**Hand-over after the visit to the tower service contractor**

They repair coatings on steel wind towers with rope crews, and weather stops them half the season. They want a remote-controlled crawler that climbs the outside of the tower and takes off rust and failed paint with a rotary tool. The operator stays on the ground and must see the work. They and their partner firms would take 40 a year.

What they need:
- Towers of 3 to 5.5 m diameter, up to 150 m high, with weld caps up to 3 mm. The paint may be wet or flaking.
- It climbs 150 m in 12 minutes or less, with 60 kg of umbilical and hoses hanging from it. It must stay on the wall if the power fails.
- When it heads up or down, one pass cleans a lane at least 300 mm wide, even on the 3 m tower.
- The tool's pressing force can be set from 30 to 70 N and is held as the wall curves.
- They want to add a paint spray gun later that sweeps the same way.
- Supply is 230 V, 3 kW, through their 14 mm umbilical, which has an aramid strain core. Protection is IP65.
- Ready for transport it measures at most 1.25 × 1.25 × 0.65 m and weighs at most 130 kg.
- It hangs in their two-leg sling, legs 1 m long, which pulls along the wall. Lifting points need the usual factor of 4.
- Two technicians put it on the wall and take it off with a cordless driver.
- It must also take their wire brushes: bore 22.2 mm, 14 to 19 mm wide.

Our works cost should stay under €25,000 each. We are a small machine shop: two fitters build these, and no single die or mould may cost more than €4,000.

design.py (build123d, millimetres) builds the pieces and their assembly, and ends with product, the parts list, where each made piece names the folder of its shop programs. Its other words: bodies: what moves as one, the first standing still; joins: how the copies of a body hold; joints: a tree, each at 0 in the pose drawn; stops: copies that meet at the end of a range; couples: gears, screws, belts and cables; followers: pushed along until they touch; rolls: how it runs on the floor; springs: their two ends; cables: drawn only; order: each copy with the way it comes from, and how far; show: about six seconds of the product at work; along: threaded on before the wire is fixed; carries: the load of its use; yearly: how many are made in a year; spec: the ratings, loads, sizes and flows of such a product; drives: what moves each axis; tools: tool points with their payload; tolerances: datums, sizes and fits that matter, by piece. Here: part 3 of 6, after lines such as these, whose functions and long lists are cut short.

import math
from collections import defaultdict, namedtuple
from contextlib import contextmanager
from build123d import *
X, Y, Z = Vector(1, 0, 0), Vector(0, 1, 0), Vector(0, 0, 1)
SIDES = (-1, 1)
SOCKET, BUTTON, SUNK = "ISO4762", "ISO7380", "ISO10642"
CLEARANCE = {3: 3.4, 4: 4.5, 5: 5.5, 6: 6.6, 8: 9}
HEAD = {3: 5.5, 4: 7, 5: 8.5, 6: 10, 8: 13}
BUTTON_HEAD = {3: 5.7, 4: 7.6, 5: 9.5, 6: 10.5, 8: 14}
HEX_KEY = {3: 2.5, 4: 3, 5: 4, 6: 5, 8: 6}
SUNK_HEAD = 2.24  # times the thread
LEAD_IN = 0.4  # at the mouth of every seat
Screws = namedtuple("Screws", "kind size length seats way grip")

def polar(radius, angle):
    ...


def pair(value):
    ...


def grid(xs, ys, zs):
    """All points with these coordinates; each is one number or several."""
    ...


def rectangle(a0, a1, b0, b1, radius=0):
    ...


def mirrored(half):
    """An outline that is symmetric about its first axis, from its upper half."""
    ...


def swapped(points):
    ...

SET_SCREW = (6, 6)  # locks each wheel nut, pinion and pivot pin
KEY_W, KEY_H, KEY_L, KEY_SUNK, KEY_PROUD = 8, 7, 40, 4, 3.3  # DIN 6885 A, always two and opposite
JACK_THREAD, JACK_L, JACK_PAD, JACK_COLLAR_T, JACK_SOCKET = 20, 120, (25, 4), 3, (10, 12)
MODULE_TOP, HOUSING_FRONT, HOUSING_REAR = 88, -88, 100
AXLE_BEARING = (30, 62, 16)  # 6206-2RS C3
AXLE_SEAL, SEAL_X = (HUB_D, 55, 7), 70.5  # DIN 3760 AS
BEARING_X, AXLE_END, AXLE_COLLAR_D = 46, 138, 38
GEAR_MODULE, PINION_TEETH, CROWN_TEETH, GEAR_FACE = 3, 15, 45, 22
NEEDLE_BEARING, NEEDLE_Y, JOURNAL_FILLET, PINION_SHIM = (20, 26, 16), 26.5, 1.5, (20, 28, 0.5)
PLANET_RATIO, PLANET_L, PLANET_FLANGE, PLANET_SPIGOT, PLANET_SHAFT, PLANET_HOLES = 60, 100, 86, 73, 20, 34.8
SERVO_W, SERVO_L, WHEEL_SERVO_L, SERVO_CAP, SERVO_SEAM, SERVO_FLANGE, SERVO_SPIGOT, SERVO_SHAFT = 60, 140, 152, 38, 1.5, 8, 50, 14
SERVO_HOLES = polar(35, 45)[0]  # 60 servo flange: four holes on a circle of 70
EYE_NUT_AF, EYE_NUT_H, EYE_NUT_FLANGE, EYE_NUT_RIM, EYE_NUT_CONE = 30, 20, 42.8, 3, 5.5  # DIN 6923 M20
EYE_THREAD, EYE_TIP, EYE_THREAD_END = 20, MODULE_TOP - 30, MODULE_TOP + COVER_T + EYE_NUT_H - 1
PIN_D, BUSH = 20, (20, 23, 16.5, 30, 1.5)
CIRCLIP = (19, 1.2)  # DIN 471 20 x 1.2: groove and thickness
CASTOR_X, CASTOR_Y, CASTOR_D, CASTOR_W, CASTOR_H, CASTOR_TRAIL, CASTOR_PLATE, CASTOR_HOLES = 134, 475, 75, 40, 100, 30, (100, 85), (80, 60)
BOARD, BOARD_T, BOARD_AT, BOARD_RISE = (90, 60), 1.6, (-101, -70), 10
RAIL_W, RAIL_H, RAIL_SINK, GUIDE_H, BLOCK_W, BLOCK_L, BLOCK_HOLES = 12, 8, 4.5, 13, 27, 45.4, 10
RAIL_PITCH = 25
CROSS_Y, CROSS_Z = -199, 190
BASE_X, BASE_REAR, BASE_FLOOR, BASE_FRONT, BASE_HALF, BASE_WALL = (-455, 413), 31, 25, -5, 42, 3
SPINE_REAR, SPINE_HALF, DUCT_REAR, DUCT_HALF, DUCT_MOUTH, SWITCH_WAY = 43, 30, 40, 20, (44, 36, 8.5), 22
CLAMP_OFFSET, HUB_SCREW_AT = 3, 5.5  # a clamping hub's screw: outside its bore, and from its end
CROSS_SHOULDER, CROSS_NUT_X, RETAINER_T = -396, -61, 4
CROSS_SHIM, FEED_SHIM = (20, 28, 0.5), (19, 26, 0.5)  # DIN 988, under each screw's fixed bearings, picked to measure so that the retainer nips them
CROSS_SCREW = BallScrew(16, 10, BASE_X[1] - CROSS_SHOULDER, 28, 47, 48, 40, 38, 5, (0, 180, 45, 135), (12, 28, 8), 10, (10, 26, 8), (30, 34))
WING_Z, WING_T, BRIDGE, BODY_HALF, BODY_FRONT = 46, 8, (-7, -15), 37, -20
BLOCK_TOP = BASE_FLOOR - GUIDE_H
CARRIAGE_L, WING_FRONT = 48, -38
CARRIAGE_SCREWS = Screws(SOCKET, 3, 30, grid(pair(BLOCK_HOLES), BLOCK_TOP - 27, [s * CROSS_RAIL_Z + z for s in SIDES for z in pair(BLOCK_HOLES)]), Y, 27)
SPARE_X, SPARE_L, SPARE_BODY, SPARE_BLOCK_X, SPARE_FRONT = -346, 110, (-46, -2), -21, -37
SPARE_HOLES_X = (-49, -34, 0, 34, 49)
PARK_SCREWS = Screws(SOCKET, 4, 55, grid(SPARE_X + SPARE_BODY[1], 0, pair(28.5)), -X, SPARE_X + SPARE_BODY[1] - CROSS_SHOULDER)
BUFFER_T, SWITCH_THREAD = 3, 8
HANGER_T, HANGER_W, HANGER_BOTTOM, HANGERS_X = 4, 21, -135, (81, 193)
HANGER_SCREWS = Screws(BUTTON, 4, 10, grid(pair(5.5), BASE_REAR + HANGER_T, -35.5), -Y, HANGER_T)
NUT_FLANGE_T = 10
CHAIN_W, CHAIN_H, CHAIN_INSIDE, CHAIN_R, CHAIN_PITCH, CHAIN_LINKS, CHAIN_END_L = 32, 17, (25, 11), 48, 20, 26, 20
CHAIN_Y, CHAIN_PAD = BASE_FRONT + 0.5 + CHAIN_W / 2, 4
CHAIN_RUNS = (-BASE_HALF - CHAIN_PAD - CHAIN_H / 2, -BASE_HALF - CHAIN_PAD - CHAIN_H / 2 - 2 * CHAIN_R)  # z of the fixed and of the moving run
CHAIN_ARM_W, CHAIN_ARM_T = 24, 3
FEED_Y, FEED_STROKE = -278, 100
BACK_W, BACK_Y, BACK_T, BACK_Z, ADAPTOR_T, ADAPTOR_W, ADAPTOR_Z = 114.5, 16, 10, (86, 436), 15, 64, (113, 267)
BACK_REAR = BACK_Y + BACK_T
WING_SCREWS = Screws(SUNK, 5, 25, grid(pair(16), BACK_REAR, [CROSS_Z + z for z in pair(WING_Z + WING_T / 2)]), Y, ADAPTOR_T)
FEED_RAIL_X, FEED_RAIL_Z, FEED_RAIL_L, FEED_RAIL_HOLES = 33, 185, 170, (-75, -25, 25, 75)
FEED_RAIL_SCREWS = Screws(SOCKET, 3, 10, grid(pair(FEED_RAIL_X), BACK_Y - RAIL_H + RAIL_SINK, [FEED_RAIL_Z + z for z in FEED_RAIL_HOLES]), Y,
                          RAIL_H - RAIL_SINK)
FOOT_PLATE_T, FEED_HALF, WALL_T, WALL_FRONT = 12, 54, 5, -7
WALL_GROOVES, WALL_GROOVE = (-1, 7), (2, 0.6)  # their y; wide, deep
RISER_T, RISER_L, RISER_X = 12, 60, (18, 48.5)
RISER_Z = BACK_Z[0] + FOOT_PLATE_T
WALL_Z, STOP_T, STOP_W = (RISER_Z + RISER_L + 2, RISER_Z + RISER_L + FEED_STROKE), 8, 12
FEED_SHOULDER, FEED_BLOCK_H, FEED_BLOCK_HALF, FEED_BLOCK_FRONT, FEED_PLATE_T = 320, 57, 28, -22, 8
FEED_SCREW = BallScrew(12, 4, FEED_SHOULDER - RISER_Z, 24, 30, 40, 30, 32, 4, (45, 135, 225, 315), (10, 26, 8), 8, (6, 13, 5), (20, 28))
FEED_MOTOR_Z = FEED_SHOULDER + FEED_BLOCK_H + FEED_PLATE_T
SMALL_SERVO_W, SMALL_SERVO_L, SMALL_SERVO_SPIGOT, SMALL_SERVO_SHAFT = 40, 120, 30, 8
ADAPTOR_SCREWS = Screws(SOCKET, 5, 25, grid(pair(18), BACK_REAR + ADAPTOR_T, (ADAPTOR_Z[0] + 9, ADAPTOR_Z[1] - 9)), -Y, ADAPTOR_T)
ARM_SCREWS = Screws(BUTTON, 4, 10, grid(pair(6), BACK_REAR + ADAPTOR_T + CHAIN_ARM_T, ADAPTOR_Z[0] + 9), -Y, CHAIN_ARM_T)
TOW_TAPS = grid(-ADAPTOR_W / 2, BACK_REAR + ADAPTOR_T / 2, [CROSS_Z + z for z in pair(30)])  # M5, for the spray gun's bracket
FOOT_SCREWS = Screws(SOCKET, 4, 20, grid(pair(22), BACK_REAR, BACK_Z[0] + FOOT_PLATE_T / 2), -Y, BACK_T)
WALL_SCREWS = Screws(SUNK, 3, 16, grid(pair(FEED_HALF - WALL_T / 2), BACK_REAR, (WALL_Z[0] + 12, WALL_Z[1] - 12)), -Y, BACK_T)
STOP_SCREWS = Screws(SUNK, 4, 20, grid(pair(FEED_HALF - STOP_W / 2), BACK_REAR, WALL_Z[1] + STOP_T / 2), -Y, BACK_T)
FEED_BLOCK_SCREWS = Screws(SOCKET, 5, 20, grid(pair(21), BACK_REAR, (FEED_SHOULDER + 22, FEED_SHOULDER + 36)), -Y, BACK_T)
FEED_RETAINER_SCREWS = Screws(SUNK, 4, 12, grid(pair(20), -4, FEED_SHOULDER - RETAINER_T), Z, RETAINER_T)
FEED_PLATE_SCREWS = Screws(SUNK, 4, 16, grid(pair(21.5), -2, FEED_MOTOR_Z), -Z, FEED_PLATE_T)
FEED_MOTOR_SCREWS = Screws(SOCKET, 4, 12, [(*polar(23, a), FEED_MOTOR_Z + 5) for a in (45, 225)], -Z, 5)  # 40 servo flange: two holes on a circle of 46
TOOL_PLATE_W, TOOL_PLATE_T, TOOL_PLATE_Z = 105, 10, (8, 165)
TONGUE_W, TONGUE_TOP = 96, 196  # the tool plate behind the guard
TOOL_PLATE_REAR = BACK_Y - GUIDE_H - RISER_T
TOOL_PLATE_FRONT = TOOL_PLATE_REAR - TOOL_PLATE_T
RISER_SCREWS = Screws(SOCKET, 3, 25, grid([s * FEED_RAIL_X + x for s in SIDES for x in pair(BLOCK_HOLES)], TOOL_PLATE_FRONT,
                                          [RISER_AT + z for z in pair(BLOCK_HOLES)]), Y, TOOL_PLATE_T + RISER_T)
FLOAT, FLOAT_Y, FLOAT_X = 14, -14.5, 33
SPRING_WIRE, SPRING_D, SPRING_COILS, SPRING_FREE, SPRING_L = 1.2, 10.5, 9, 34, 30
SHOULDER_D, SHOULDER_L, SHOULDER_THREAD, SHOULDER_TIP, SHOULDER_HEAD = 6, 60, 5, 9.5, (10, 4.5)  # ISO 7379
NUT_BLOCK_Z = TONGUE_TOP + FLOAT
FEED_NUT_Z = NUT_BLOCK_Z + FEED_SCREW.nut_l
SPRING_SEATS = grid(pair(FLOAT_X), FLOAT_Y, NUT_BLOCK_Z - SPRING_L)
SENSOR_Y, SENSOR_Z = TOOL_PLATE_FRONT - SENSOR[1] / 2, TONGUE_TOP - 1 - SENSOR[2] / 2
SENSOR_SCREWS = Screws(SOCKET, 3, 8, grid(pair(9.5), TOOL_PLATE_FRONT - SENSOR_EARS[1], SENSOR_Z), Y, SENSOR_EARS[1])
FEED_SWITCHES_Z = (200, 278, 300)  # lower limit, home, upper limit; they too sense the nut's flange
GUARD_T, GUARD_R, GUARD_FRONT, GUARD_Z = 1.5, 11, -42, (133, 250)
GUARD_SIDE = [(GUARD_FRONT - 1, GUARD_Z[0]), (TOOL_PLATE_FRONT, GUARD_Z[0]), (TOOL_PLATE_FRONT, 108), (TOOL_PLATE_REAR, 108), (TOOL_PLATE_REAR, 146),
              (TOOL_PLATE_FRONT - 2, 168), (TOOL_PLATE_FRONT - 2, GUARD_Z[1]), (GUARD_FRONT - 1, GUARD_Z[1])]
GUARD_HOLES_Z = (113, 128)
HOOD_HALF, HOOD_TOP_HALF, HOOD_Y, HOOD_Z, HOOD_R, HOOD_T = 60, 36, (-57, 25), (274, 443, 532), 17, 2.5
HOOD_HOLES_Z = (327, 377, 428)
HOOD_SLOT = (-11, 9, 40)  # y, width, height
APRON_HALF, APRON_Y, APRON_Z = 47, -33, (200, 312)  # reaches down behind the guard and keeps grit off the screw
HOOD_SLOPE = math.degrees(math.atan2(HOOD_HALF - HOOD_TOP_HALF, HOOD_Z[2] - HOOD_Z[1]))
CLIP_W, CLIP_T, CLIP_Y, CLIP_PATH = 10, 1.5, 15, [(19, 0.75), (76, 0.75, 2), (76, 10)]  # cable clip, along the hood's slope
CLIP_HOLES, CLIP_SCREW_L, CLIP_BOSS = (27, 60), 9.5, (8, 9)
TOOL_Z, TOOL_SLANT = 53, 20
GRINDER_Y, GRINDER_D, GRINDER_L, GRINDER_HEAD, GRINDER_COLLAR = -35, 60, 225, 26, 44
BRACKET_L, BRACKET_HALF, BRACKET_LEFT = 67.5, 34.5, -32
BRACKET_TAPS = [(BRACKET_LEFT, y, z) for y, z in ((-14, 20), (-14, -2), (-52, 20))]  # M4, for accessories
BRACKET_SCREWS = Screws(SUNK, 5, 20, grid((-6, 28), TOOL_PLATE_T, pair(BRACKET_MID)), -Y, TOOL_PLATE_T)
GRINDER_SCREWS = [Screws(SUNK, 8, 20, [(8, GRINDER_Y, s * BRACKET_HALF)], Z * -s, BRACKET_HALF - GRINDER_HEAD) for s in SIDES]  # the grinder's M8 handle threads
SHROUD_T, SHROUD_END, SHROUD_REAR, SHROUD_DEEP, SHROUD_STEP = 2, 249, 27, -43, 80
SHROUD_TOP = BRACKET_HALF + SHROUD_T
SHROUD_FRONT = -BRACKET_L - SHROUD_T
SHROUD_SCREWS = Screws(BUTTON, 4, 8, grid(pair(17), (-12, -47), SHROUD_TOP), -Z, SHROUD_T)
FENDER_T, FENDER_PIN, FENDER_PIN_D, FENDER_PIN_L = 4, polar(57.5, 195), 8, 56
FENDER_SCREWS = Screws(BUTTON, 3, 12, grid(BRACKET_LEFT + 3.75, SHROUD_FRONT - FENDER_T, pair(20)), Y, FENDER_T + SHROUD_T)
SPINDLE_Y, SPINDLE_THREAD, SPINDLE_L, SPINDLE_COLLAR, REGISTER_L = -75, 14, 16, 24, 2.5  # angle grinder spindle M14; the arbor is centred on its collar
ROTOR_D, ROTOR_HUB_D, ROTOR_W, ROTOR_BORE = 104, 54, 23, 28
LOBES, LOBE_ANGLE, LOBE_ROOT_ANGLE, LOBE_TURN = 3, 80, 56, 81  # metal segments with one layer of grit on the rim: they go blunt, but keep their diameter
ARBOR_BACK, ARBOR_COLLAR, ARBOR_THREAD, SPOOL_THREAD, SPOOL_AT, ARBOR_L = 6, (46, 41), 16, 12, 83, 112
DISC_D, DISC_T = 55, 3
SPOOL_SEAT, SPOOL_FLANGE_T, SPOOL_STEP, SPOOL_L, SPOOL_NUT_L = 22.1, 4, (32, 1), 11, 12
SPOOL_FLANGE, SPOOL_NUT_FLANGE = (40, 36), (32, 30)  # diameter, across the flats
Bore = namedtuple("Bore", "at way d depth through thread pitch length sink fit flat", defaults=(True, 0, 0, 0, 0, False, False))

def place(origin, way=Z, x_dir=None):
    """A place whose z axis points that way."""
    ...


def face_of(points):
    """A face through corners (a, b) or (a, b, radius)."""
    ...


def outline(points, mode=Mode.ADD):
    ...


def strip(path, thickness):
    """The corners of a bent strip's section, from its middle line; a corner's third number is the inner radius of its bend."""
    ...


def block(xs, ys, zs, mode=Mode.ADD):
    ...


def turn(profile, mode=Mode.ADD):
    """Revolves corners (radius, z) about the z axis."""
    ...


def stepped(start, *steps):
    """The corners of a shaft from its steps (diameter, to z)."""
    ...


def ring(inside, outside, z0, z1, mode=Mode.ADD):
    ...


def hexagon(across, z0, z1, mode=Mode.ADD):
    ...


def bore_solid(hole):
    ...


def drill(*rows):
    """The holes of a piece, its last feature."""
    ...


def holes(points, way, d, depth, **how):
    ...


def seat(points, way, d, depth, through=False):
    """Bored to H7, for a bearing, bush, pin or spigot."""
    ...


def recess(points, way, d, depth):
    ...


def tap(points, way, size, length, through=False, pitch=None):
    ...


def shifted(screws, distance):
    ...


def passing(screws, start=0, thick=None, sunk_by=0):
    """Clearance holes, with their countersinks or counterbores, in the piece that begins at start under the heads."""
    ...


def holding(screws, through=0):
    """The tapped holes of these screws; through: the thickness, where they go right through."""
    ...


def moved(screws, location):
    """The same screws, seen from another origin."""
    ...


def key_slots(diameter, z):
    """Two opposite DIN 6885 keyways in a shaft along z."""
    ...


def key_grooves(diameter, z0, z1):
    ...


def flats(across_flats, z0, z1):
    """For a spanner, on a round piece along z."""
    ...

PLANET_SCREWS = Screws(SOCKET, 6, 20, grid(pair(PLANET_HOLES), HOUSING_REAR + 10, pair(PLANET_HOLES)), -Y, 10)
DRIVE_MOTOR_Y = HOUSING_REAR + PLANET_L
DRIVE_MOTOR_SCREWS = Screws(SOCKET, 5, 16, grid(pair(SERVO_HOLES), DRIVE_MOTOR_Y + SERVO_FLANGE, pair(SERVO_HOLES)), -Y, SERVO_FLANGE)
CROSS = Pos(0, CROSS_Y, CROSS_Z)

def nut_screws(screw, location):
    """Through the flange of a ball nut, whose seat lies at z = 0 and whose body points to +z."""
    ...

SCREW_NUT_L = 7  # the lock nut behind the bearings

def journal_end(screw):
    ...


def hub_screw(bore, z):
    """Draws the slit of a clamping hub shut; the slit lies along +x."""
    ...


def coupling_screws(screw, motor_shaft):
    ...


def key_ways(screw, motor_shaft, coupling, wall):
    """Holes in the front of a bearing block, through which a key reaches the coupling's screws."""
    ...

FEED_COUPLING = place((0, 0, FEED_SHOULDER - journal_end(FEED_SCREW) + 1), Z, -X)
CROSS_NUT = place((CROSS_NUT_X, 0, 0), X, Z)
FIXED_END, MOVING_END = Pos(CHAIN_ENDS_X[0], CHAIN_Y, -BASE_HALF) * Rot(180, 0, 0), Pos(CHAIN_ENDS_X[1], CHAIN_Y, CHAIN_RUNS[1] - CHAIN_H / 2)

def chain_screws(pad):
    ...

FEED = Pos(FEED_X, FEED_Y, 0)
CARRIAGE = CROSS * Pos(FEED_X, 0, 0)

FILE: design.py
def make_carriage():
    half, top = CARRIAGE_L / 2, WING_Z + WING_T
    with BuildPart() as carriage:
        block((CROSS_NUT_X, half), (BODY_FRONT, BLOCK_TOP), pair(BODY_HALF))
        block((CROSS_NUT_X, half), (BLOCK_TOP, 16.5), pair(10))  # keel round the nut
        with BuildSketch(Plane.XZ.offset(-BRIDGE[0])):
            outline(mirrored([(half, top), (-half, top), (-half, BODY_HALF, 6.5), (CROSS_NUT_X, BODY_HALF)]))
        extrude(amount=BRIDGE[0] - BRIDGE[1])
        for s in SIDES:  # wings, which pass round the cover
            block(pair(half), (BRIDGE[0], WING_FRONT), (s * WING_Z, s * top))
        drill(holes([(half, 0, 0)], -X, CROSS_SCREW.d + 3, half - CROSS_NUT_X - CROSS_SCREW.nut_l),
              seat([(CROSS_NUT_X, 0, 0)], X, CROSS_SCREW.nut_d, CROSS_SCREW.nut_l + 0.5), holding(nut_screws(CROSS_SCREW, CROSS_NUT)),
              passing(CARRIAGE_SCREWS, sunk_by=BLOCK_TOP - BODY_FRONT - CARRIAGE_SCREWS.grip), holding(moved(WING_SCREWS, CARRIAGE.inverse() * FEED)))
    return carriage.part


def make_spare_carriage():
    half, top, (left, right) = SPARE_L / 2, WING_Z + WING_T, SPARE_BODY
    with BuildPart() as carriage:
        block(SPARE_BODY, (BODY_FRONT, BLOCK_TOP), pair(BODY_HALF))
        with BuildSketch(Plane.XZ.offset(-BRIDGE[0])):
            outline(mirrored([(right, WING_Z, 6.5), (half, WING_Z), (half, top), (-half, top), (-half, WING_Z), (left, WING_Z, 6.5)]))
        extrude(amount=BRIDGE[0] - BRIDGE[1])
        for s in SIDES:
            block(pair(half), (BRIDGE[0], SPARE_FRONT), (s * WING_Z, s * top))
        drill(holes([(right, 0, 0)], -X, CROSS_SCREW.d + 3, right - left), passing(moved(PARK_SCREWS, Pos(-SPARE_X, 0, 0)), thick=right - left),
              passing(moved(CARRIAGE_SCREWS, Pos(SPARE_BLOCK_X, 0, 0)), sunk_by=BLOCK_TOP - BODY_FRONT - CARRIAGE_SCREWS.grip),
              tap(grid(SPARE_HOLES_X, SPARE_FRONT, pair(WING_Z + WING_T / 2)), Y, 5, 10))
    return carriage.part


def hanger(foot):
    half = HANGER_W / 2
    with BuildPart() as plate:
        with BuildSketch(Plane.XZ.offset(-BASE_REAR)):
            outline(rectangle(-half, half, HANGER_BOTTOM, -SPINE_HALF - 0.5, 1))
            if foot:
                outline(rectangle(half - foot, half, HANGER_BOTTOM, HANGER_BOTTOM + 16, 1))
        extrude(amount=-HANGER_T)
        ties = grid([0, 20 - foot] if foot else 0, BASE_REAR, HANGER_BOTTOM + 7) + grid(pair(5), BASE_REAR, -62)  # for cable ties
        drill(passing(HANGER_SCREWS), holes(ties, Y, 3.5, HANGER_T))
    return plate.part


def make_cable_hook():
    return hanger(54)


def make_cable_hanger():
    return hanger(0)


def make_chain_arm():  # in the feed slide's coordinates; it carries the chain's moving end
    y, z = BACK_REAR + ADAPTOR_T + CHAIN_ARM_T / 2, CROSS_Z + CHAIN_RUNS[1] - (CHAIN_H + CHAIN_ARM_T) / 2
    with BuildPart() as arm:
        with BuildSketch(Plane.YZ):
            outline(strip([(y, ADAPTOR_Z[0] + 17), (y, z, CHAIN_ARM_T), (CROSS_Y - FEED_Y + CHAIN_Y + CHAIN_W / 2, z)], CHAIN_ARM_T))
        extrude(amount=CHAIN_ARM_W / 2, both=True)
        drill(passing(ARM_SCREWS), holding(moved(chain_screws(0), FEED.inverse() * CROSS * MOVING_END), CHAIN_ARM_T))
    return arm.part


# ================================================================ feed slide
FEED_NUT = place((0, 0, FEED_NUT_Z), -Z, X)
ON_TOOL_PLATE = Pos(0, TOOL_PLATE_FRONT, TOOL_Z) * Rot(0, -TOOL_SLANT, 0)
GUARD_SCREWS = [Screws(BUTTON, 3, 8, grid(s * FEED_HALF, TOOL_PLATE_REAR - TOOL_PLATE_T / 2, GUARD_HOLES_Z), X * -s, GUARD_T) for s in SIDES]
HOOD_SCREWS = [Screws(BUTTON, 3, 10, grid(s * HOOD_HALF, BACK_Y + BACK_T / 2, HOOD_HOLES_Z), X * -s, HOOD_HALF - BACK_W / 2) for s in SIDES]


def make_adaptor():
    with BuildPart() as plate:
        with BuildSketch(Plane.XZ.offset(-BACK_REAR)):  # slotted for the lower limit switch and its lead
            outline(swapped(mirrored([(ADAPTOR_Z[0], ADAPTOR_W / 2, 4), (ADAPTOR_Z[1], ADAPTOR_W / 2, 4), (ADAPTOR_Z[1], 8, 2),
                                      (FEED_SWITCHES_Z[0] - 10, 8, 7.5)])))
        extrude(amount=-ADAPTOR_T)
        drill(passing(WING_SCREWS), passing(ADAPTOR_SCREWS), holding(ARM_SCREWS), tap(TOW_TAPS, X, 5, 10))
    return plate.part


def make_back_plate():
    slot = FEED_BLOCK_HALF + 1
    with BuildPart() as plate:
        with BuildSketch(Plane.XZ.offset(-BACK_Y)):  # slotted for the motor
            outline(swapped(mirrored([(BACK_Z[0], BACK_W / 2, 1), (BACK_Z[1], BACK_W / 2, 1), (BACK_Z[1], slot, 1),
                                      (FEED_SHOULDER + FEED_BLOCK_H - 4, slot, 3)])))
        extrude(amount=-BACK_T)
        drill(holding(FEED_RAIL_SCREWS, BACK_T), holding(ADAPTOR_SCREWS, BACK_T), *map(passing, (FOOT_SCREWS, WALL_SCREWS, STOP_SCREWS, FEED_BLOCK_SCREWS)),
              *map(holding, HOOD_SCREWS),
              tap(grid(0, BACK_REAR, FEED_SWITCHES_Z), -Y, SWITCH_THREAD, BACK_T, True, 1))
    return plate.part


def make_foot_plate():
    _, outside, width = FEED_SCREW.floating
    with BuildPart() as plate:
        block(pair(FEED_HALF), (TOOL_PLATE_REAR + 0.5, BACK_Y), (BACK_Z[0], RISER_Z))
        drill(seat([(0, 0, RISER_Z)], -Z, outside, width + 1.5), holding(FOOT_SCREWS))
    return plate.part


def make_feed_wall():  # origin on the wall's middle plane
    with BuildPart() as wall:
        with BuildSketch(Plane.YZ):
            outline(rectangle(WALL_FRONT, BACK_Y, *WALL_Z))
        extrude(amount=WALL_T / 2, both=True)
        for y in WALL_GROOVES:  # on both faces, so that it fits either side
            for s in SIDES:
                block((s * (WALL_T / 2 - WALL_GROOVE[1]), s * WALL_T), (y, y + WALL_GROOVE[0]), WALL_Z, Mode.SUBTRACT)
        drill(holding(WALL_SCREWS._replace(seats=[(0, y, z) for x, y, z in WALL_SCREWS.seats if x > 0])))
    return wall.part


def make_feed_stop():
    with BuildPart() as stop:
        with BuildSketch(Plane.XY.offset(WALL_Z[1])):
            outline(rectangle(*pair(STOP_W / 2), WALL_FRONT, BACK_Y))
        extrude(amount=STOP_T)
        drill(holding(STOP_SCREWS._replace(seats=[(0, *STOP_SCREWS.seats[0][1:])])))
    return stop.part


def make_feed_block():
    _, outside, width = FEED_SCREW.bearing
    top, depth = FEED_SHOULDER + FEED_BLOCK_H, 2 * width + FEED_SHIM[2]
    with BuildPart() as housing:
        block(pair(FEED_BLOCK_HALF), (FEED_BLOCK_FRONT, BACK_Y), (FEED_SHOULDER, top))
        below = [(0, 0, FEED_SHOULDER)]
        drill(holes(below, Z, outside - 4, depth + 4), seat(below, Z, outside, depth), recess([(0, 0, top)], -Z, 25, FEED_BLOCK_H - depth - 3),
              key_ways(FEED_SCREW, SMALL_SERVO_SHAFT, FEED_COUPLING, -FEED_BLOCK_FRONT),
              holding(FEED_BLOCK_SCREWS), holding(FEED_RETAINER_SCREWS), holding(FEED_PLATE_SCREWS))
    return housing.part


def make_feed_retainer():
    with BuildPart() as plate:
        with BuildSketch(Plane.XY.offset(FEED_SHOULDER)):
            outline(rectangle(*pair(FEED_BLOCK_HALF), FEED_BLOCK_FRONT, BACK_Y - 0.5, 3))
            Circle(FEED_SCREW.bearing[1] / 2 - 2, mode=Mode.SUBTRACT)
        extrude(amount=-RETAINER_T)
        drill(passing(FEED_RETAINER_SCREWS))
    return plate.part


def make_feed_motor_plate():
    with BuildPart() as plate:
        with BuildSketch(Plane.XY.offset(FEED_MOTOR_Z)):
            RectangleRounded(2 * FEED_BLOCK_HALF, -2 * FEED_BLOCK_FRONT, 3)
        extrude(amount=-FEED_PLATE_T)
        drill(seat([(0, 0, FEED_MOTOR_Z)], -Z, SMALL_SERVO_SPIGOT, FEED_PLATE_T, True), passing(FEED_PLATE_SCREWS), holding(FEED_MOTOR_SCREWS, FEED_PLATE_T))
    return plate.part


def make_riser():  # origin on its rail block
    with BuildPart() as riser:
        with BuildSketch(Plane.XZ):
            Rectangle(2 * (RISER_X[1] - FEED_RAIL_X), RISER_L)
        extrude(amount=RISER_T)
        drill(holes(grid(pair(BLOCK_HOLES), 0, pair(BLOCK_HOLES)), -Y, CLEARANCE[3], RISER_T))
    return riser.part


def make_nut_block():  # narrow between the risers, which rise past it as the tool floats
    neck, arm, behind = RISER_X[0] - 1, FLOAT_X + 7, TOOL_PLATE_REAR - 0.5
    with BuildPart() as housing:
        with BuildSketch(Plane.XY.offset(FEED_NUT_Z)):
            outline(swapped(mirrored([(BACK_Y - 1, neck - 0.5), (behind, neck - 0.5), (behind, arm), (FLOAT_Y - 6.5, arm), (SENSOR_Y - 4, neck)])))
        extrude(amount=-FEED_SCREW.nut_l)
        drill(seat([(0, 0, FEED_NUT_Z)], -Z, FEED_SCREW.nut_d, FEED_SCREW.nut_l, True), holding(nut_screws(FEED_SCREW, FEED_NUT)),
              holes(grid(pair(FLOAT_X), FLOAT_Y, FEED_NUT_Z), -Z, SHOULDER_D + 0.2, FEED_SCREW.nut_l))
    return housing.part


# Behind the tool head its lower edge rises with the cover, clear of the tower
TOOL_PLATE_OUTLINE = [(-TOOL_PLATE_W / 2, TOOL_PLATE_Z[0], 3), (0, TOOL_PLATE_Z[0], 20),
                      (TOOL_PLATE_W / 2, TOOL_PLATE_Z[0] + TOOL_PLATE_W / 2 * math.tan(math.radians(TOOL_SLANT)), 3),
                      (TOOL_PLATE_W / 2, TOOL_PLATE_Z[1], 1), (-TOOL_PLATE_W / 2, TOOL_PLATE_Z[1], 1)]

def make_tool_plate():
    with BuildPart() as plate:
        with BuildSketch(Plane.XZ.offset(-TOOL_PLATE_REAR)):
            outline(TOOL_PLATE_OUTLINE)
            outline(rectangle(*pair(TONGUE_W / 2), TOOL_Z, TONGUE_TOP, 1))
            for x, _, z in SPRING_SEATS:
                outline(rectangle(x - SPRING_D / 2 - 0.75, x + SPRING_D / 2 + 0.75, z, NUT_BLOCK_Z, 0.5), Mode.SUBTRACT)
        extrude(amount=TOOL_PLATE_T)
        drill(passing(RISER_SCREWS, thick=TOOL_PLATE_T), tap(SPRING_SEATS, -Z, SHOULDER_THREAD, SHOULDER_TIP + 2), holding(SENSOR_SCREWS, TOOL_PLATE_T),
              passing(moved(BRACKET_SCREWS, ON_TOOL_PLATE)), *map(holding, GUARD_SCREWS))
    return plate.part


def make_float_spring():  # 2.5 N/mm
    with BuildPart() as spring:
        ring(SPRING_D - 2 * SPRING_WIRE, SPRING_D, 0, SPRING_L)
    return spring.part


def make_guard():
    side, front = FEED_HALF - GUARD_T / 2, GUARD_FRONT + GUARD_T / 2
    with BuildPart() as guard:
        with BuildSketch():
            outline(strip([(-side, 0), (-side, front, GUARD_R), (side, front, GUARD_R), (side, 0)], GUARD_T))
        extrude(amount=GUARD_Z[1])
        with BuildSketch(Plane.YZ):
            outline(GUARD_SIDE)
        extrude(amount=2 * FEED_HALF, both=True, mode=Mode.INTERSECT)
        drill(*map(passing, GUARD_SCREWS))
    return guard.part


ON_HOOD = place((-HOOD_HALF, CLIP_Y, HOOD_Z[1]), Vector(-polar(1, HOOD_SLOPE)[0], 0, polar(1, HOOD_SLOPE)[1]),
                Vector(polar(1, HOOD_SLOPE)[1], 0, polar(1, HOOD_SLOPE)[0]))
CLIP_SCREWS = Screws("TAPPING", 3, CLIP_SCREW_L, grid(CLIP_HOLES, 0, CLIP_T), -Z, CLIP_T)


def hood_body(inset):
    with BuildPart() as body:
        with BuildSketch(Plane.XZ.offset(-HOOD_Y[1] + inset)):
            outline(swapped(mirrored([(HOOD_Z[0] - inset, HOOD_HALF - inset), (HOOD_Z[1], HOOD_HALF - inset),
                                      (HOOD_Z[2] - inset, HOOD_TOP_HALF - 0.8 * inset)])))
        extrude(amount=HOOD_Y[1] - HOOD_Y[0] - 2 * inset)
        fillet(body.faces().sort_by(Axis.Y)[0].edges().sort_by(Axis.Z)[1:], HOOD_R - inset)
    return body.part


def make_hood():
    y, width, height = HOOD_SLOT
    with BuildPart() as hood:
        add(hood_body(0))
        add(hood_body(HOOD_T), mode=Mode.SUBTRACT)
        block(pair(HOOD_HALF - HOOD_T), (0, BACK_REAR), (HOOD_Z[0], BACK_Z[1] + 1), Mode.SUBTRACT)  # the back plate closes the rear
        with BuildSketch(Plane.YZ):
            with Locations((y, HOOD_Z[0])):
                SlotOverall(2 * height, width, rotation=90)
        extrude(amount=2 * HOOD_HALF, both=True, mode=Mode.SUBTRACT)
        block(pair(APRON_HALF), (APRON_Y, APRON_Y + HOOD_T), APRON_Z)
        block(pair(APRON_HALF), (HOOD_Y[0] + HOOD_T / 2, APRON_Y), (APRON_Z[1] - HOOD_T, APRON_Z[1]))
        clip = moved(CLIP_SCREWS, ON_HOOD)
        with Locations(*(place(p, clip.way) for p in shifted(clip, CLIP_T + 1))):
            Cylinder(CLIP_BOSS[0] / 2, CLIP_BOSS[1] - 1, align=(Align.CENTER, Align.CENTER, Align.MIN))
        drill(*(passing(screws, thick=HOOD_T) for screws in HOOD_SCREWS), holes(shifted(clip, CLIP_T), clip.way, 2.2, CLIP_BOSS[1]))
    return hood.part


def make_hood_clip():
    with BuildPart() as clip:
        with BuildSketch(Plane.XZ):
            outline(strip(CLIP_PATH, CLIP_T))
        extrude(amount=CLIP_W / 2, both=True)
        drill(passing(CLIP_SCREWS))
    return clip.part


# ================================================================ tool head
def make_tool_bracket():
    inside = 2 - GRINDER_HEAD - 0.5
    with BuildPart() as bracket:
        with BuildSketch(Plane.XZ):
            outline(mirrored([(inside, GRINDER_HEAD, 8.5), (36, GRINDER_HEAD), (36, BRACKET_HALF), (BRACKET_LEFT, BRACKET_HALF)]))
        extrude(amount=BRACKET_L)
        block(pair(2 * BRACKET_HALF), (-BRACKET_L, 2 - BRACKET_L), (BRACKET_HALF - 2, BRACKET_HALF), Mode.SUBTRACT)  # clears the bend of the cover
        drill(holding(BRACKET_SCREWS), *map(passing, GRINDER_SCREWS), holding(SHROUD_SCREWS, BRACKET_HALF - GRINDER_HEAD), holding(FENDER_SCREWS),
              tap(BRACKET_TAPS, X, 4, 3))
    return bracket.part


def make_tool_cover():
    t, bend = SHROUD_T, 2 * SHROUD_T
    mid, front, rear, end = SHROUD_TOP - t / 2, SHROUD_FRONT + t / 2, SHROUD_REAR - t / 2, SHROUD_END - t / 2
    last = SHROUD_END - bend - 0.5
    with BuildPart() as cover:
        with BuildSketch(Plane.YZ.offset(BRACKET_LEFT)):  # top and front
            outline(strip([(-0.5, mid), (front, mid, t), (front, SHROUD_DEEP)], t))
        extrude(amount=last - BRACKET_LEFT)
        with BuildSketch(Plane.YZ.offset(SHROUD_STEP)):  # rear, beside the feed slide
            outline(strip([(-1, mid), (rear, mid, t), (rear, SHROUD_DEEP)], t))
        extrude(amount=last - SHROUD_STEP)
        with BuildSketch(Plane.XZ.offset(-SHROUD_FRONT - bend - 0.5)):  # end
            outline(strip([(last - 1, mid), (end, mid, t), (end, SHROUD_DEEP)], t))
        extrude(amount=-(SHROUD_REAR - SHROUD_FRONT - 2 * bend - 1))
        low = (SHROUD_DEEP, SHROUD_TOP - bend - t)  # the flanges meet at the corners
        for y in ((SHROUD_FRONT, SHROUD_FRONT + t), (SHROUD_REAR - t, SHROUD_REAR)):
            block((last, SHROUD_END - t - 0.2), y, low)
        block((SHROUD_END - t, SHROUD_END), (SHROUD_FRONT + t + 0.2, SHROUD_REAR - t - 0.2), low)
        with BuildSketch(Plane.XZ):  # slot for the grinder's collar; the lower corner clears the wall
            outline(rectangle(*pair(GRINDER_COLLAR / 2 + 1), 3 * SHROUD_DEEP, GRINDER_COLLAR / 2 + 1, GRINDER_COLLAR / 2))
            outline(rectangle(2 * BRACKET_LEFT, 0, 2 * SHROUD_DEEP, -30))
        extrude(amount=-2 * SHROUD_FRONT, mode=Mode.SUBTRACT)
        drill(passing(SHROUD_SCREWS), passing(FENDER_SCREWS, FENDER_T))
    return cover.part


FENDER_PIN_SCREW = Screws(BUTTON, 4, 12, [(FENDER_PIN[0], SHROUD_FRONT, FENDER_PIN[1])], -Y, FENDER_T)


def make_fender_arm():
    x, z = FENDER_PIN
    with BuildPart() as arm:
        with BuildSketch(Plane.XZ.offset(-SHROUD_FRONT)):
            outline([(-23.5, 26, 3), (-33, 26, 3), (x - 10, z - 3, 5), (x - 2, z - 10, 5), (-23.5, -27, 3)])
        extrude(amount=FENDER_T)
        drill(passing(FENDER_SCREWS, thick=FENDER_T), passing(FENDER_PIN_SCREW))
    return arm.part


FENDER_PROFILE = [(0, 0), (FENDER_PIN_D / 2, 0), (FENDER_PIN_D / 2, FENDER_PIN_L - 0.8), (FENDER_PIN_D / 2 - 0.8, FENDER_PIN_L), (0, FENDER_PIN_L)]


def make_fender_pin():
    with BuildPart() as pin:
        turn(FENDER_PROFILE)
        drill(tap([(0, 0, 0)], Z, FENDER_PIN_SCREW.size, 11))
    return pin.part


ROTORS_END = ARBOR_BACK + 2 * ROTOR_W
COLLAR_EDGE, ARBOR_SEAT_R = ARBOR_COLLAR[0] / 2, ROTOR_BORE / 2 - 0.01
ARBOR_PROFILE = [(0, 0), (SPINDLE_COLLAR / 2, 0), (SPINDLE_COLLAR / 2, 0.3 - REGISTER_L), (SPINDLE_COLLAR / 2 + 0.3, -REGISTER_L), (COLLAR_EDGE - 0.5, -REGISTER_L),
                 (COLLAR_EDGE, 0.5 - REGISTER_L), (COLLAR_EDGE, ARBOR_BACK), (ARBOR_SEAT_R, ARBOR_BACK), (ARBOR_SEAT_R, ROTORS_END - 3.5),
                 (ROTOR_BORE / 2 - 0.5, ROTORS_END - 3), (ARBOR_THREAD / 2 - 1.4, ROTORS_END - 3), (ARBOR_THREAD / 2 - 1.4, ROTORS_END + 0.5),
                 (ARBOR_THREAD / 2, ROTORS_END + 0.5), (ARBOR_THREAD / 2, SPOOL_AT - 0.5), (ARBOR_THREAD / 2 - 0.5, SPOOL_AT),
                 (SPOOL_THREAD / 2 - 1.2, SPOOL_AT), (SPOOL_THREAD / 2 - 1.2, SPOOL_AT + 3.5), (SPOOL_THREAD / 2, SPOOL_AT + 3.5),
                 (SPOOL_THREAD / 2, ARBOR_L - 1.2), (SPOOL_THREAD / 2 - 1.2, ARBOR_L), (0, ARBOR_L)]
ARBOR_KEY = (ROTOR_BORE, ARBOR_BACK + 1 + KEY_L / 2)


def make_arbor():  # its two keys balance each other
    with BuildPart() as arbor:
        turn(ARBOR_PROFILE)
        key_slots(*ARBOR_KEY)
        flats(ARBOR_COLLAR[1], -REGISTER_L, ARBOR_BACK)
        drill(tap([(0, 0, 0)], Z, SPINDLE_THREAD, SPINDLE_L + 3))
    return arbor.part


ROTOR_PROFILE = mirrored([(ROTOR_BORE / 2, ROTOR_W / 2 - LEAD_IN), (ROTOR_BORE / 2 + LEAD_IN, ROTOR_W / 2), (ROTOR_HUB_D / 2, ROTOR_W / 2)])


def make_rotor():  # three abrasive segments are bonded on it; the second rotor, turned half round, fills the gaps of the first
    with BuildPart() as rotor:
        turn(ROTOR_PROFILE)
        key_grooves(ROTOR_BORE, *pair(ROTOR_W))
    return rotor.part


DISC_PROFILE = [(ARBOR_THREAD / 2 + 0.1, 0), (DISC_D / 2, 0), (DISC_D / 2, DISC_T - 0.5), (DISC_D / 2 - 0.5, DISC_T), (ARBOR_THREAD / 2 + 0.1, DISC_T)]


def make_rotor_flange():
    with BuildPart() as disc:
        turn(DISC_PROFILE)
    return disc.part


SPOOL_PROFILE = stepped(0, (SPOOL_FLANGE[0], SPOOL_FLANGE_T), (SPOOL_STEP[0], SPOOL_FLANGE_T + SPOOL_STEP[1]), (SPOOL_SEAT, SPOOL_L))
SPOOL_NUT_PROFILE = stepped(0, (SPOOL_NUT_FLANGE[0], SPOOL_FLANGE_T), (SPOOL_SEAT, SPOOL_NUT_L))


def spool_half(profile, flange):  # the flange's outer face lies on z = 0
    length = profile[-1][1]
    with BuildPart() as half:
        turn(profile)
        flats(flange[1], 0, SPOOL_FLANGE_T)
        drill(tap([(0, 0, length)], -Z, SPOOL_THREAD, length, True))
    return half.part


def make_spool():
    return spool_half(SPOOL_PROFILE, SPOOL_FLANGE)


def make_spool_nut():
    return spool_half(SPOOL_NUT_PROFILE, SPOOL_NUT_FLANGE)


# ================================================================ bought: fasteners
def make_screw(kind, size, length):
    """The origin lies on the face that bears on the work; the shank points to -z."""
    r, tip = size / 2, 0.12 * size
    head = {SOCKET: [(r, 0), (HEAD[size] / 2, 0), (HEAD[size] / 2, 0.9 * size), (0.45 * HEAD[size], size), (0, size)],
            BUTTON: [(r, 0), (BUTTON_HEAD[size] / 2, 0), (BUTTON_HEAD[size] / 2, 0.55 * size, 0.46 * size), (0, 0.55 * size)],
            SUNK: [(r, r - SUNK_HEAD * r), (SUNK_HEAD * r, 0), (0, 0)]}[kind]
    with BuildPart() as screw:
        turn([(0, -length), (r - tip, -length), (r, tip - length), *head])
        top = head[-1][1]
        hexagon(HEX_KEY[size] * (1 if kind == SOCKET else 0.8), top - 0.4 * size, top, Mode.SUBTRACT)
    return screw.part


def make_tapping_screw():
    with BuildPart() as screw:
        turn([(0, -CLIP_SCREW_L), (0.3, -CLIP_SCREW_L), (1.45, 2.3 - CLIP_SCREW_L), (1.45, 0), (2.75, 0), (2.75, 2.4, 1.3), (0, 2.4)])
    return screw.part


def make_set_screw():
    size, length = SET_SCREW
    with BuildPart() as screw:
        turn([(0, -length), (size / 2 - 1, -length), (size / 2, 1 - length), (size / 2, 0), (0, 0)])
        hexagon(size / 2, -2, 0, Mode.SUBTRACT)
    return screw.part


def make_nut(size, across_flats, height):
    with BuildPart() as nut:
        hexagon(across_flats, 0, height)
        edge, bevel = across_flats / 2, 0.06 * across_flats
        turn([(size / 2, 0), (edge, 0), (1.16 * edge, bevel), (1.16 * edge, height - bevel), (edge, height), (size / 2, height)], Mode.INTERSECT)
    return nut.part


def make_sleeve(inside, outside, length):
    """Rings, round nuts and pads."""
    with BuildPart() as sleeve:
        ring(inside, outside, 0, length)
    return sleeve.part


def make_o_ring(bore, cord):
    with BuildPart() as o_ring:
        Torus((bore + cord) / 2, cord / 2)
    return o_ring.part


def make_circlip():
    r, thickness = CIRCLIP[0] / 2, CIRCLIP[1]
    with BuildPart() as clip:
        with BuildSketch():
            with Locations((0, 0.5)):
                Circle(r + 2.1)
            outline(rectangle(*pair(5.8), -r - 3.2, -r + 2, 1))  # lugs
            Circle(r, mode=Mode.SUBTRACT)
            outline(rectangle(*pair(1.8), -2 * r, 0), Mode.SUBTRACT)
            with Locations(*grid(pair(3.8), -r - 1.3, 0)):
                Circle(1, mode=Mode.SUBTRACT)
        extrude(amount=thickness)
    return clip.part


def make_dowel(d, length):
    with BuildPart() as dowel:
        turn(stepped(0, (d, length)))
        chamfer(dowel.edges().filter_by(GeomType.CIRCLE), 0.1 * d)
    return dowel.part


def make_shoulder_screw():  # the shoulder's end lies on z = 0
    head, height = SHOULDER_HEAD
    with BuildPart() as screw:
        turn(stepped(-SHOULDER_TIP, (SHOULDER_THREAD, -2.4), (3.9, 0), (SHOULDER_D, SHOULDER_L), (head, SHOULDER_L + height)))
        hexagon(3, SHOULDER_L + height - 2.4, SHOULDER_L + height, Mode.SUBTRACT)
    return screw.part


def make_jacking_screw():  # the top of its collar lies on z = 0, and the pad swivels on a neck under it
    (pad, pad_t), neck = JACK_PAD, -JACK_COLLAR_T - 1
    with BuildPart() as screw:
        turn([(0, neck - pad_t), (pad / 2, neck - pad_t, 1.5), (pad / 2, neck), (JACK_THREAD / 4, neck), (JACK_THREAD / 4, -JACK_COLLAR_T), (pad / 2, -JACK_COLLAR_T),
              (pad / 2, 0), (JACK_THREAD / 2, 0), (JACK_THREAD / 2, JACK_L - 1.5), (JACK_THREAD / 2 - 1.5, JACK_L), (0, JACK_L)])
        hexagon(JACK_SOCKET[0], JACK_L - JACK_SOCKET[1], JACK_L, Mode.SUBTRACT)
    return screw.part


def make_key():
    with BuildPart() as key:
        with BuildSketch():
            SlotOverall(KEY_L, KEY_W)
        extrude(amount=KEY_H)
        chamfer(key.faces().sort_by(Axis.Z)[0].edges() + key.faces().sort_by(Axis.Z)[-1].edges(), 0.3)
    return key.part


def make_flange_nut():
    bore, rim = EYE_THREAD / 2, EYE_NUT_FLANGE / 2
    with BuildPart() as nut:
        turn([(bore, 0), (rim, 0), (rim, EYE_NUT_RIM), (EYE_NUT_AF / 2 - 1, EYE_NUT_CONE), (bore, EYE_NUT_CONE)])
        add(make_nut(EYE_THREAD, EYE_NUT_AF, EYE_NUT_H))
    return nut.part


STANDOFF_STUD = 3.5


def make_standoff():
    with BuildPart() as standoff:
        hexagon(5.5, 0, BOARD_RISE)
        turn(stepped(-STANDOFF_STUD, (3, 0)))
        ring(0, 3, BOARD_RISE - 7, BOARD_RISE, Mode.SUBTRACT)
    return standoff.part


# ================================================================ bought: bearings and guides
def race(bearing):
    return round(bearing[0] + 0.32 * (bearing[1] - bearing[0]), 1)


def make_inner_ring(bearing):
    return make_sleeve(bearing[0], race(bearing), bearing[2])


def make_outer_ring(bearing):
    _, outside, width = bearing
    with BuildPart() as outer:
        shield = (race(bearing) + outside) / 4
        turn([(race(bearing) / 2 + 0.1, 0.3), (shield, 0.3), (shield, 0), (outside / 2, 0), (outside / 2, width), (shield, width), (shield, width - 0.3),
              (race(bearing) / 2 + 0.1, width - 0.3)])
    return outer.part


def make_needle_bearing():
    inside, outside, width = NEEDLE_BEARING
    with BuildPart() as cup:
        turn([(inside / 2 + 0.02, 0), (outside / 2, 0, 0.8), (outside / 2, width, 0.8), (inside / 2 + 0.02, width)])
    return cup.part


def make_shaft_seal():  # the air side lies on z = 0
    r, outside, w = AXLE_SEAL[0] / 2, AXLE_SEAL[1] / 2, AXLE_SEAL[2]
    with BuildPart() as seal:
        turn([(outside - 0.6, 0), (outside, 0.7), (outside, w - 0.7), (outside - 0.6, w), (outside - 2.2, w), (outside - 2.2, 2), (r + 2.1, 2),
              (r + 2.4, w - 0.4), (r + 1.6, w - 0.4), (r, 5), (r + 1.4, 1.4), (r, 0.7), (r, 0.3), (r + 1.5, 0)])
    return seal.part


def make_bush():
    inside, outside, length, rim, wall = BUSH
    with BuildPart() as bush:
        ring(inside, outside + 0.06, wall - length, 0)  # oversize, as sold
        ring(inside, rim, 0, wall)
    return bush.part


def rail_section(play):
    half, waist = RAIL_W / 2 + play, RAIL_W / 2 - 1 + play
    return swapped(mirrored([(-play, half), (3.6, half), (4.6, waist), (5.4, waist), (6.4, half), (RAIL_H + play, half)]))


def make_rail(length):  # along x, on z = 0
    with BuildPart() as rail:
        with BuildSketch(Plane.YZ):
            outline(rail_section(0))
        extrude(amount=length / 2, both=True)
        with Locations((0, 0, RAIL_H)), GridLocations(RAIL_PITCH, 0, round(length / RAIL_PITCH), 1):
            CounterBoreHole(1.75, 3, RAIL_SINK)
    return rail.part


BLOCK_TAPS, BLOCK_TAP_L = grid(pair(BLOCK_HOLES), pair(BLOCK_HOLES), GUIDE_H), 3.5


def make_rail_block():
    with BuildPart() as carriage:
        block(pair(16.2), pair(BLOCK_W / 2), (3, GUIDE_H))
        block(pair(BLOCK_L / 2), pair(BLOCK_W / 2 - 0.4), (3, GUIDE_H - 0.5))  # end caps
        with BuildSketch(Plane.YZ):
            outline(rail_section(0.1))
        extrude(amount=BLOCK_L, both=True, mode=Mode.SUBTRACT)
        with Locations(*BLOCK_TAPS):
            Hole(1.5, BLOCK_TAP_L)
    return carriage.part


def make_ball_screw(screw):  # the shoulder for the fixed bearings lies on z = 0
    with BuildPart() as shaft:
        turn(stepped(journal_end(screw) - screw.coupling[1] / 2, (screw.drive, journal_end(screw)), (screw.bearing[0], 0), (screw.d, screw.length - 0.5),
                     (race(screw.floating) - 0.4, screw.length), (screw.floating[0], screw.length + screw.floating[2])))
    return shaft.part


def make_ball_nut(screw):
    with BuildPart() as nut:
        ring(screw.d + 0.2, screw.nut_d - 0.04, 0, screw.nut_l)
        ring(screw.d + 0.2, screw.flange, -NUT_FLANGE_T, 0)
        block(pair(screw.flange), pair(screw.flats / 2), pair(screw.nut_l), Mode.INTERSECT)
        with Locations(*(polar(screw.circle / 2, a) for a in screw.angles)):
            Hole(CLEARANCE[screw.bolt] / 2, NUT_FLANGE_T)
    return nut.part


def make_lock_nut(screw):
    return make_sleeve(screw.bearing[0], race(screw.bearing) + 1, SCREW_NUT_L)


def slit_hub(screws, z0, z1):
    (seat_point,), reach = screws.seats, 20
    block((0, reach), pair(0.5), (z0, z1), Mode.SUBTRACT)
    cuts = holes([seat_point], Y, 6, reach) + holes([seat_point], -Y, CLEARANCE[3], screws.grip - 0.5) + holes([seat_point], -Y, screws.size, reach)
    add([bore_solid(cut._replace(through=False, flat=True)) for cut in cuts], mode=Mode.SUBTRACT)


def make_coupling(screw, motor_shaft):  # the screw's end goes in at z = 0
    outside, length = screw.coupling
    with BuildPart() as coupling:
        ring(screw.drive, outside, 0, length / 2)
        ring(motor_shaft, outside, length / 2, length)
        for screws, end, inner in zip(coupling_screws(screw, motor_shaft), (0, length), (2 * HUB_SCREW_AT, length - 2 * HUB_SCREW_AT)):
            block((0, outside), pair(outside), (inner - 0.5, inner + 0.5), Mode.SUBTRACT)  # frees the hub's half
            slit_hub(screws, end, inner)
    return coupling.part


# ================================================================ bought: gears and motors
BEVEL_BACKLASH, CONE_DISTANCE = 0.3, GEAR_MODULE * math.hypot(PINION_TEETH, CROWN_TEETH) / 2


def on_cone(teeth, back, height):
    """(radius, z) of a point of a bevel gear, so far back from the heel and so many modules over the pitch cone, whose apex is the origin."""
    cone, distance = math.asin(GEAR_MODULE * teeth / 2 / CONE_DISTANCE), CONE_DISTANCE - back
    rise = height * GEAR_MODULE * distance / CONE_DISTANCE
    return distance * math.sin(cone) + rise * math.cos(cone), distance * math.cos(cone) - rise * math.sin(cone)


def bevel_rim(teeth):
    return [on_cone(teeth, GEAR_FACE, -1.6), on_cone(teeth, GEAR_FACE, 1), on_cone(teeth, 0, 1), on_cone(teeth, 0, -2.2)]


def cut_bevel_teeth(teeth, first_gap):
    """Involute gaps, drawn on the back cone and tapering to the apex."""
    (r, z), pressure = on_cone(teeth, 0, 0), math.radians(20)
    pitch = r * CONE_DISTANCE / z
    involute = lambda angle: math.tan(angle) - angle
    flank = []
    for height in (-1.25, -0.8, -0.45, -0.15, 0.2, 0.7, 1.4):
        radius = pitch + height * GEAR_MODULE
        angle = (math.pi * GEAR_MODULE / 2 + BEVEL_BACKLASH) / 2 / pitch - involute(pressure) + involute(math.acos(min(1, pitch * math.cos(pressure) / radius)))
        flank.append((radius * math.cos(angle) - pitch, radius * math.sin(angle)))
    sections = []
    for k in (0.97 - GEAR_FACE / CONE_DISTANCE, 1.02):
        plane = Plane((k * r, 0, k * z), x_dir=(z, 0, -r), z_dir=(r, 0, z))
        up, down = ([plane.from_local_coords((k * a, k * b * s)) for a, b in flank] for s in SIDES)
        sections.append(Wire([Edge.make_spline(up), Edge.make_line(up[-1], down[-1]), Edge.make_spline(down[::-1]), Edge.make_line(down[0], up[0])]))
    with PolarLocations(0, teeth, first_gap):
        add(Solid.make_loft(sections, ruled=True), mode=Mode.SUBTRACT)


def make_crown_wheel():
    bore, hub = AXLE_BEARING[0] / 2, 24
    with BuildPart() as crown:
        turn([(bore, 0), (hub, 0), (hub, 19), *bevel_rim(CROWN_TEETH), (55, 32), (hub, 32), (hub, BEARING_X - 1),
              (AXLE_COLLAR_D / 2, BEARING_X - 1), (AXLE_COLLAR_D / 2, BEARING_X), (bore, BEARING_X)])
        cut_bevel_teeth(CROWN_TEETH, 270)
        key_grooves(AXLE_BEARING[0], 0, BEARING_X)
    return crown.part


PLANET_SHOULDER, PLANET_END, PINION_HUB_D, PLANET_KEY, SET_SCREW_Y = 92, 62, 40, (6, 2.5), 81
PINION_HUB = (70.5, PLANET_SHOULDER - PINION_SHIM[2])


def make_pinion():
    rim, nose, floor = bevel_rim(PINION_TEETH), NEEDLE_BEARING[0] / 2, PLANET_END - 0.5
    with BuildPart() as pinion:
        turn([(0, NEEDLE_Y), (nose - 0.5, NEEDLE_Y), (nose, NEEDLE_Y + 1), (nose, rim[0][1], JOURNAL_FILLET), *rim, (rim[-1][0], PINION_HUB[0]),
              (PINION_HUB_D / 2, PINION_HUB[0]), (PINION_HUB_D / 2, PINION_HUB[1]), (PLANET_SHAFT / 2, PINION_HUB[1]), (PLANET_SHAFT / 2, floor), (0, floor)])
        cut_bevel_teeth(PINION_TEETH, 180 / PINION_TEETH)
        block((0, PLANET_SHAFT / 2 + PLANET_KEY[1] + 0.3), pair(PLANET_KEY[0] / 2), (PLANET_END, PINION_HUB[1]), Mode.SUBTRACT)
        add(bore_solid(Bore(Vector(PINION_HUB_D / 2, 0, SET_SCREW_Y), -X, SET_SCREW[0], 10)), mode=Mode.SUBTRACT)
    return pinion.part


ADAPTOR_TAPS, ADAPTOR_TAP_L, SUN_Y = grid(pair(SERVO_HOLES), pair(SERVO_HOLES), DRIVE_MOTOR_Y), 10, DRIVE_MOTOR_Y - 36
INPUT_END = DRIVE_MOTOR_Y - 5
INPUT_SCREW = hub_screw(SERVO_SHAFT, INPUT_END - HUB_SCREW_AT)


def make_gearbox_case():  # along z as it lies along y in the module
    with BuildPart() as case:
        turn(stepped(HOUSING_REAR - 3, (PLANET_SPIGOT - 0.04, HOUSING_REAR), (80, DRIVE_MOTOR_Y - 25)))
        for z, width, height in ((HOUSING_REAR, PLANET_FLANGE, PLANET_SCREWS.grip), (DRIVE_MOTOR_Y, SERVO_W + 2, -25)):
            with BuildSketch(Plane.XY.offset(z)):
                RectangleRounded(width, width, 5)
            extrude(amount=height)
        turn(stepped(HOUSING_REAR - 3, (25.2, HOUSING_REAR + 12), (60.4, SUN_Y), (33, DRIVE_MOTOR_Y - 4), (SERVO_SPIGOT, DRIVE_MOTOR_Y)), Mode.SUBTRACT)
        with Locations(*grid(pair(PLANET_HOLES), pair(PLANET_HOLES), HOUSING_REAR + PLANET_SCREWS.grip)):
            Hole(CLEARANCE[6] / 2, PLANET_SCREWS.grip)
        with Locations(*ADAPTOR_TAPS):
            Hole(DRIVE_MOTOR_SCREWS.size / 2, ADAPTOR_TAP_L)
        add(bore_solid(Bore(Vector(INPUT_SCREW.seats[0]), Y, 6.5, SERVO_W)), mode=Mode.SUBTRACT)  # way to the clamping screw
    return case.part


GEARBOX_KEY = Plane.YZ.offset(PLANET_SHAFT / 2 + PLANET_KEY[1]) * face_of(
    rectangle(*pair(PLANET_KEY[0] / 2), PLANET_END + 0.5, PLANET_SHOULDER - 1.5, PLANET_KEY[0] / 2))


def make_gearbox_output():  # planet carrier and shaft
    with BuildPart() as output:
        turn(stepped(PLANET_END, (PLANET_SHAFT, PLANET_SHOULDER), (25, HOUSING_REAR + 12.2), (60, SUN_Y - 0.2)))
        extrude(GEARBOX_KEY, PLANET_KEY[0], dir=-X, mode=Mode.SUBTRACT)
    return output.part


def make_gearbox_key():
    with BuildPart() as key:
        extrude(GEARBOX_KEY, PLANET_KEY[0], dir=-X)
    return key.part


def make_gearbox_input():  # clamping hub of the sun wheel
    with BuildPart() as hub:
        ring(0, 32.8, SUN_Y, INPUT_END)
        ring(0, SERVO_SHAFT, SUN_Y + 5, DRIVE_MOTOR_Y, Mode.SUBTRACT)
        slit_hub(INPUT_SCREW, SUN_Y + 8, INPUT_END)
    return hub.part


Servo = namedtuple("Servo", "width length flange spigot shaft reach holes bolt")
SERVO = Servo(SERVO_W, SERVO_L - SERVO_CAP, SERVO_FLANGE, SERVO_SPIGOT, SERVO_SHAFT, 30, [p[:2] for p in ADAPTOR_TAPS], 5)
WHEEL_SERVO = SERVO._replace(length=WHEEL_SERVO_L - SERVO_CAP)
SMALL_SERVO = Servo(SMALL_SERVO_W, SMALL_SERVO_L, FEED_MOTOR_SCREWS.grip, SMALL_SERVO_SPIGOT, SMALL_SERVO_SHAFT, 25,
                    [p[:2] for p in FEED_MOTOR_SCREWS.seats], 4)

PLUG_HOOD = (16, 50, 90)  # high, wide, long


def servo_section(servo):
    """A square with a groove for the screwdriver along each corner that has a hole."""
    with BuildSketch() as section:
        RectangleRounded(servo.width, servo.width, 4)
        for x, y in servo.holes:
            with Locations((x + math.copysign(5, x), y + math.copysign(5, y))):
                RectangleRounded(HEAD[servo.bolt] + 11, HEAD[servo.bolt] + 11, HEAD[servo.bolt] / 2, mode=Mode.SUBTRACT)
    return section.sketch


def make_servo(servo):  # the flange's face lies on z = 0, the shaft points to +z
    section = servo_section(servo)
    with BuildPart() as case:
        extrude(section, servo.length, dir=-Z)
        with BuildSketch():
            RectangleRounded(servo.width, servo.width, 3)
            with Locations(*servo.holes):
                Circle(CLEARANCE[servo.bolt] / 2, mode=Mode.SUBTRACT)
        extrude(amount=-servo.flange)
        with BuildSketch(Plane.XY.offset(-servo.flange)):  # seam between front end shield and case
            Rectangle(servo.width, servo.width)
            RectangleRounded(servo.width - 1, servo.width - 1, 3.5, mode=Mode.SUBTRACT)
        extrude(amount=-SERVO_SEAM, mode=Mode.SUBTRACT)
        ring(0, servo.spigot - 0.04, 0, 2.5)
        turn(stepped(10 - servo.length, (servo.width / 2 + 0.4, -10), (servo.shaft + 0.1, 3)), Mode.SUBTRACT)
    return case.part


def make_servo_rotor(servo):
    with BuildPart() as rotor:
        turn(stepped(10.2 - servo.length, (servo.width / 2, -10.2), (servo.shaft, servo.reach)))
    return rotor.part


def make_servo_seam(servo):  # the bright rear end shield between case and cap
    with BuildPart() as shield:
        extrude(Pos(0, 0, -servo.length) * servo_section(servo), SERVO_SEAM, dir=-Z)
    return shield.part


def make_servo_cap(servo):  # covers brake and encoder; the plug's hood lies on its +x side
    half, (high, wide, long), section, end = SERVO_W / 2, PLUG_HOOD, servo_section(servo), -servo.length - SERVO_CAP
    with BuildPart() as cap:
        extrude(Pos(0, 0, end) * section, SERVO_CAP - SERVO_SEAM, dir=Z)
        chamfer(cap.faces().sort_by(Axis.Z)[0].edges(), 2)
        for s in SIDES:  # recesses for its screws
            block(pair(16), (s * (half - 7), s * half), (end, end + 9), Mode.SUBTRACT)
            with Locations(*grid(pair(12), s * (half - 3.5), end + 9)):
                Cylinder(2.7, 4)
                with Locations((0, 0, -2)):
                    Cylinder(1.2, 3, mode=Mode.SUBTRACT)
        with Locations(*grid(-half, range(-16, 17, 4), end)):  # ribs
            Box(9, 1.6, 9, rotation=(0, 45, 0), mode=Mode.SUBTRACT)
        with Locations(*grid(half - 6, range(-16, 17, 4), end)):
            Box(6, 1.6, 3, mode=Mode.SUBTRACT)
        with BuildPart():
            with BuildSketch(Plane.YZ.offset(half)):
                outline(rectangle(*pair(wide / 2), end, end + long, 9))
            hood = extrude(amount=high)
            fillet(hood.faces().sort_by(Axis.X)[-1].edges(), 4)
    return cap.part


HANDLE_TAP_L = 13


def make_grinder():  # in the tool head's coordinates
    with BuildPart() as grinder:
        with BuildSketch(Plane.XZ.offset(9)):
            outline(rectangle(-24, 44, *pair(GRINDER_HEAD), 10))
        extrude(amount=52)
        revolve(Plane((0, GRINDER_Y, 0), x_dir=X, z_dir=Z) * face_of([(37, 0), (37, GRINDER_HEAD - 1), (48, GRINDER_D / 2), (GRINDER_L, GRINDER_D / 2, 10),
            (GRINDER_L, 0)]), Axis((0, GRINDER_Y, 0), X))
        with BuildSketch(Plane.XZ.offset(-SPINDLE_Y - 3)):
            Circle(GRINDER_COLLAR / 2)
        extrude(amount=-20)
        with Locations(place((0, SPINDLE_Y, 0), -Y)):
            Hole(SPINDLE_COLLAR / 2 + 0.1, 45)
        add([bore_solid(Bore(shifted(screws, screws.grip)[0], screws.way, screws.size, HANDLE_TAP_L)) for screws in GRINDER_SCREWS], mode=Mode.SUBTRACT)
    return grinder.part


def make_grinder_spindle():  # its shoulder lies on z = 0
    with BuildPart() as spindle:
        turn(stepped(-44.8, (SPINDLE_COLLAR - 0.02, 0), (SPINDLE_THREAD, SPINDLE_L)))
    return spindle.part


def make_abrasive_segment():  # about the rotor's axis
    with BuildPart() as segment:
        with BuildSketch():
            Circle(ROTOR_D / 2)
            Circle(ROTOR_HUB_D / 2, mode=Mode.SUBTRACT)
            tip = polar(ROTOR_D / 2, LOBE_ANGLE / 2)
            outline(mirrored([(ROTOR_D, tip[1]), tip, polar(ROTOR_HUB_D / 2, LOBE_ROOT_ANGLE / 2)]), Mode.INTERSECT)
        extrude(amount=ROTOR_W / 2, both=True)
    return segment.part


# ================================================================ bought: castors; the plate's top lies on z = 0, the wheel trails at -x
CASTOR_AXLE, CASTOR_CROWN, CASTOR_HUB = (-CASTOR_TRAIL, 0, CASTOR_D / 2 - CASTOR_H), -14, CASTOR_W + 4
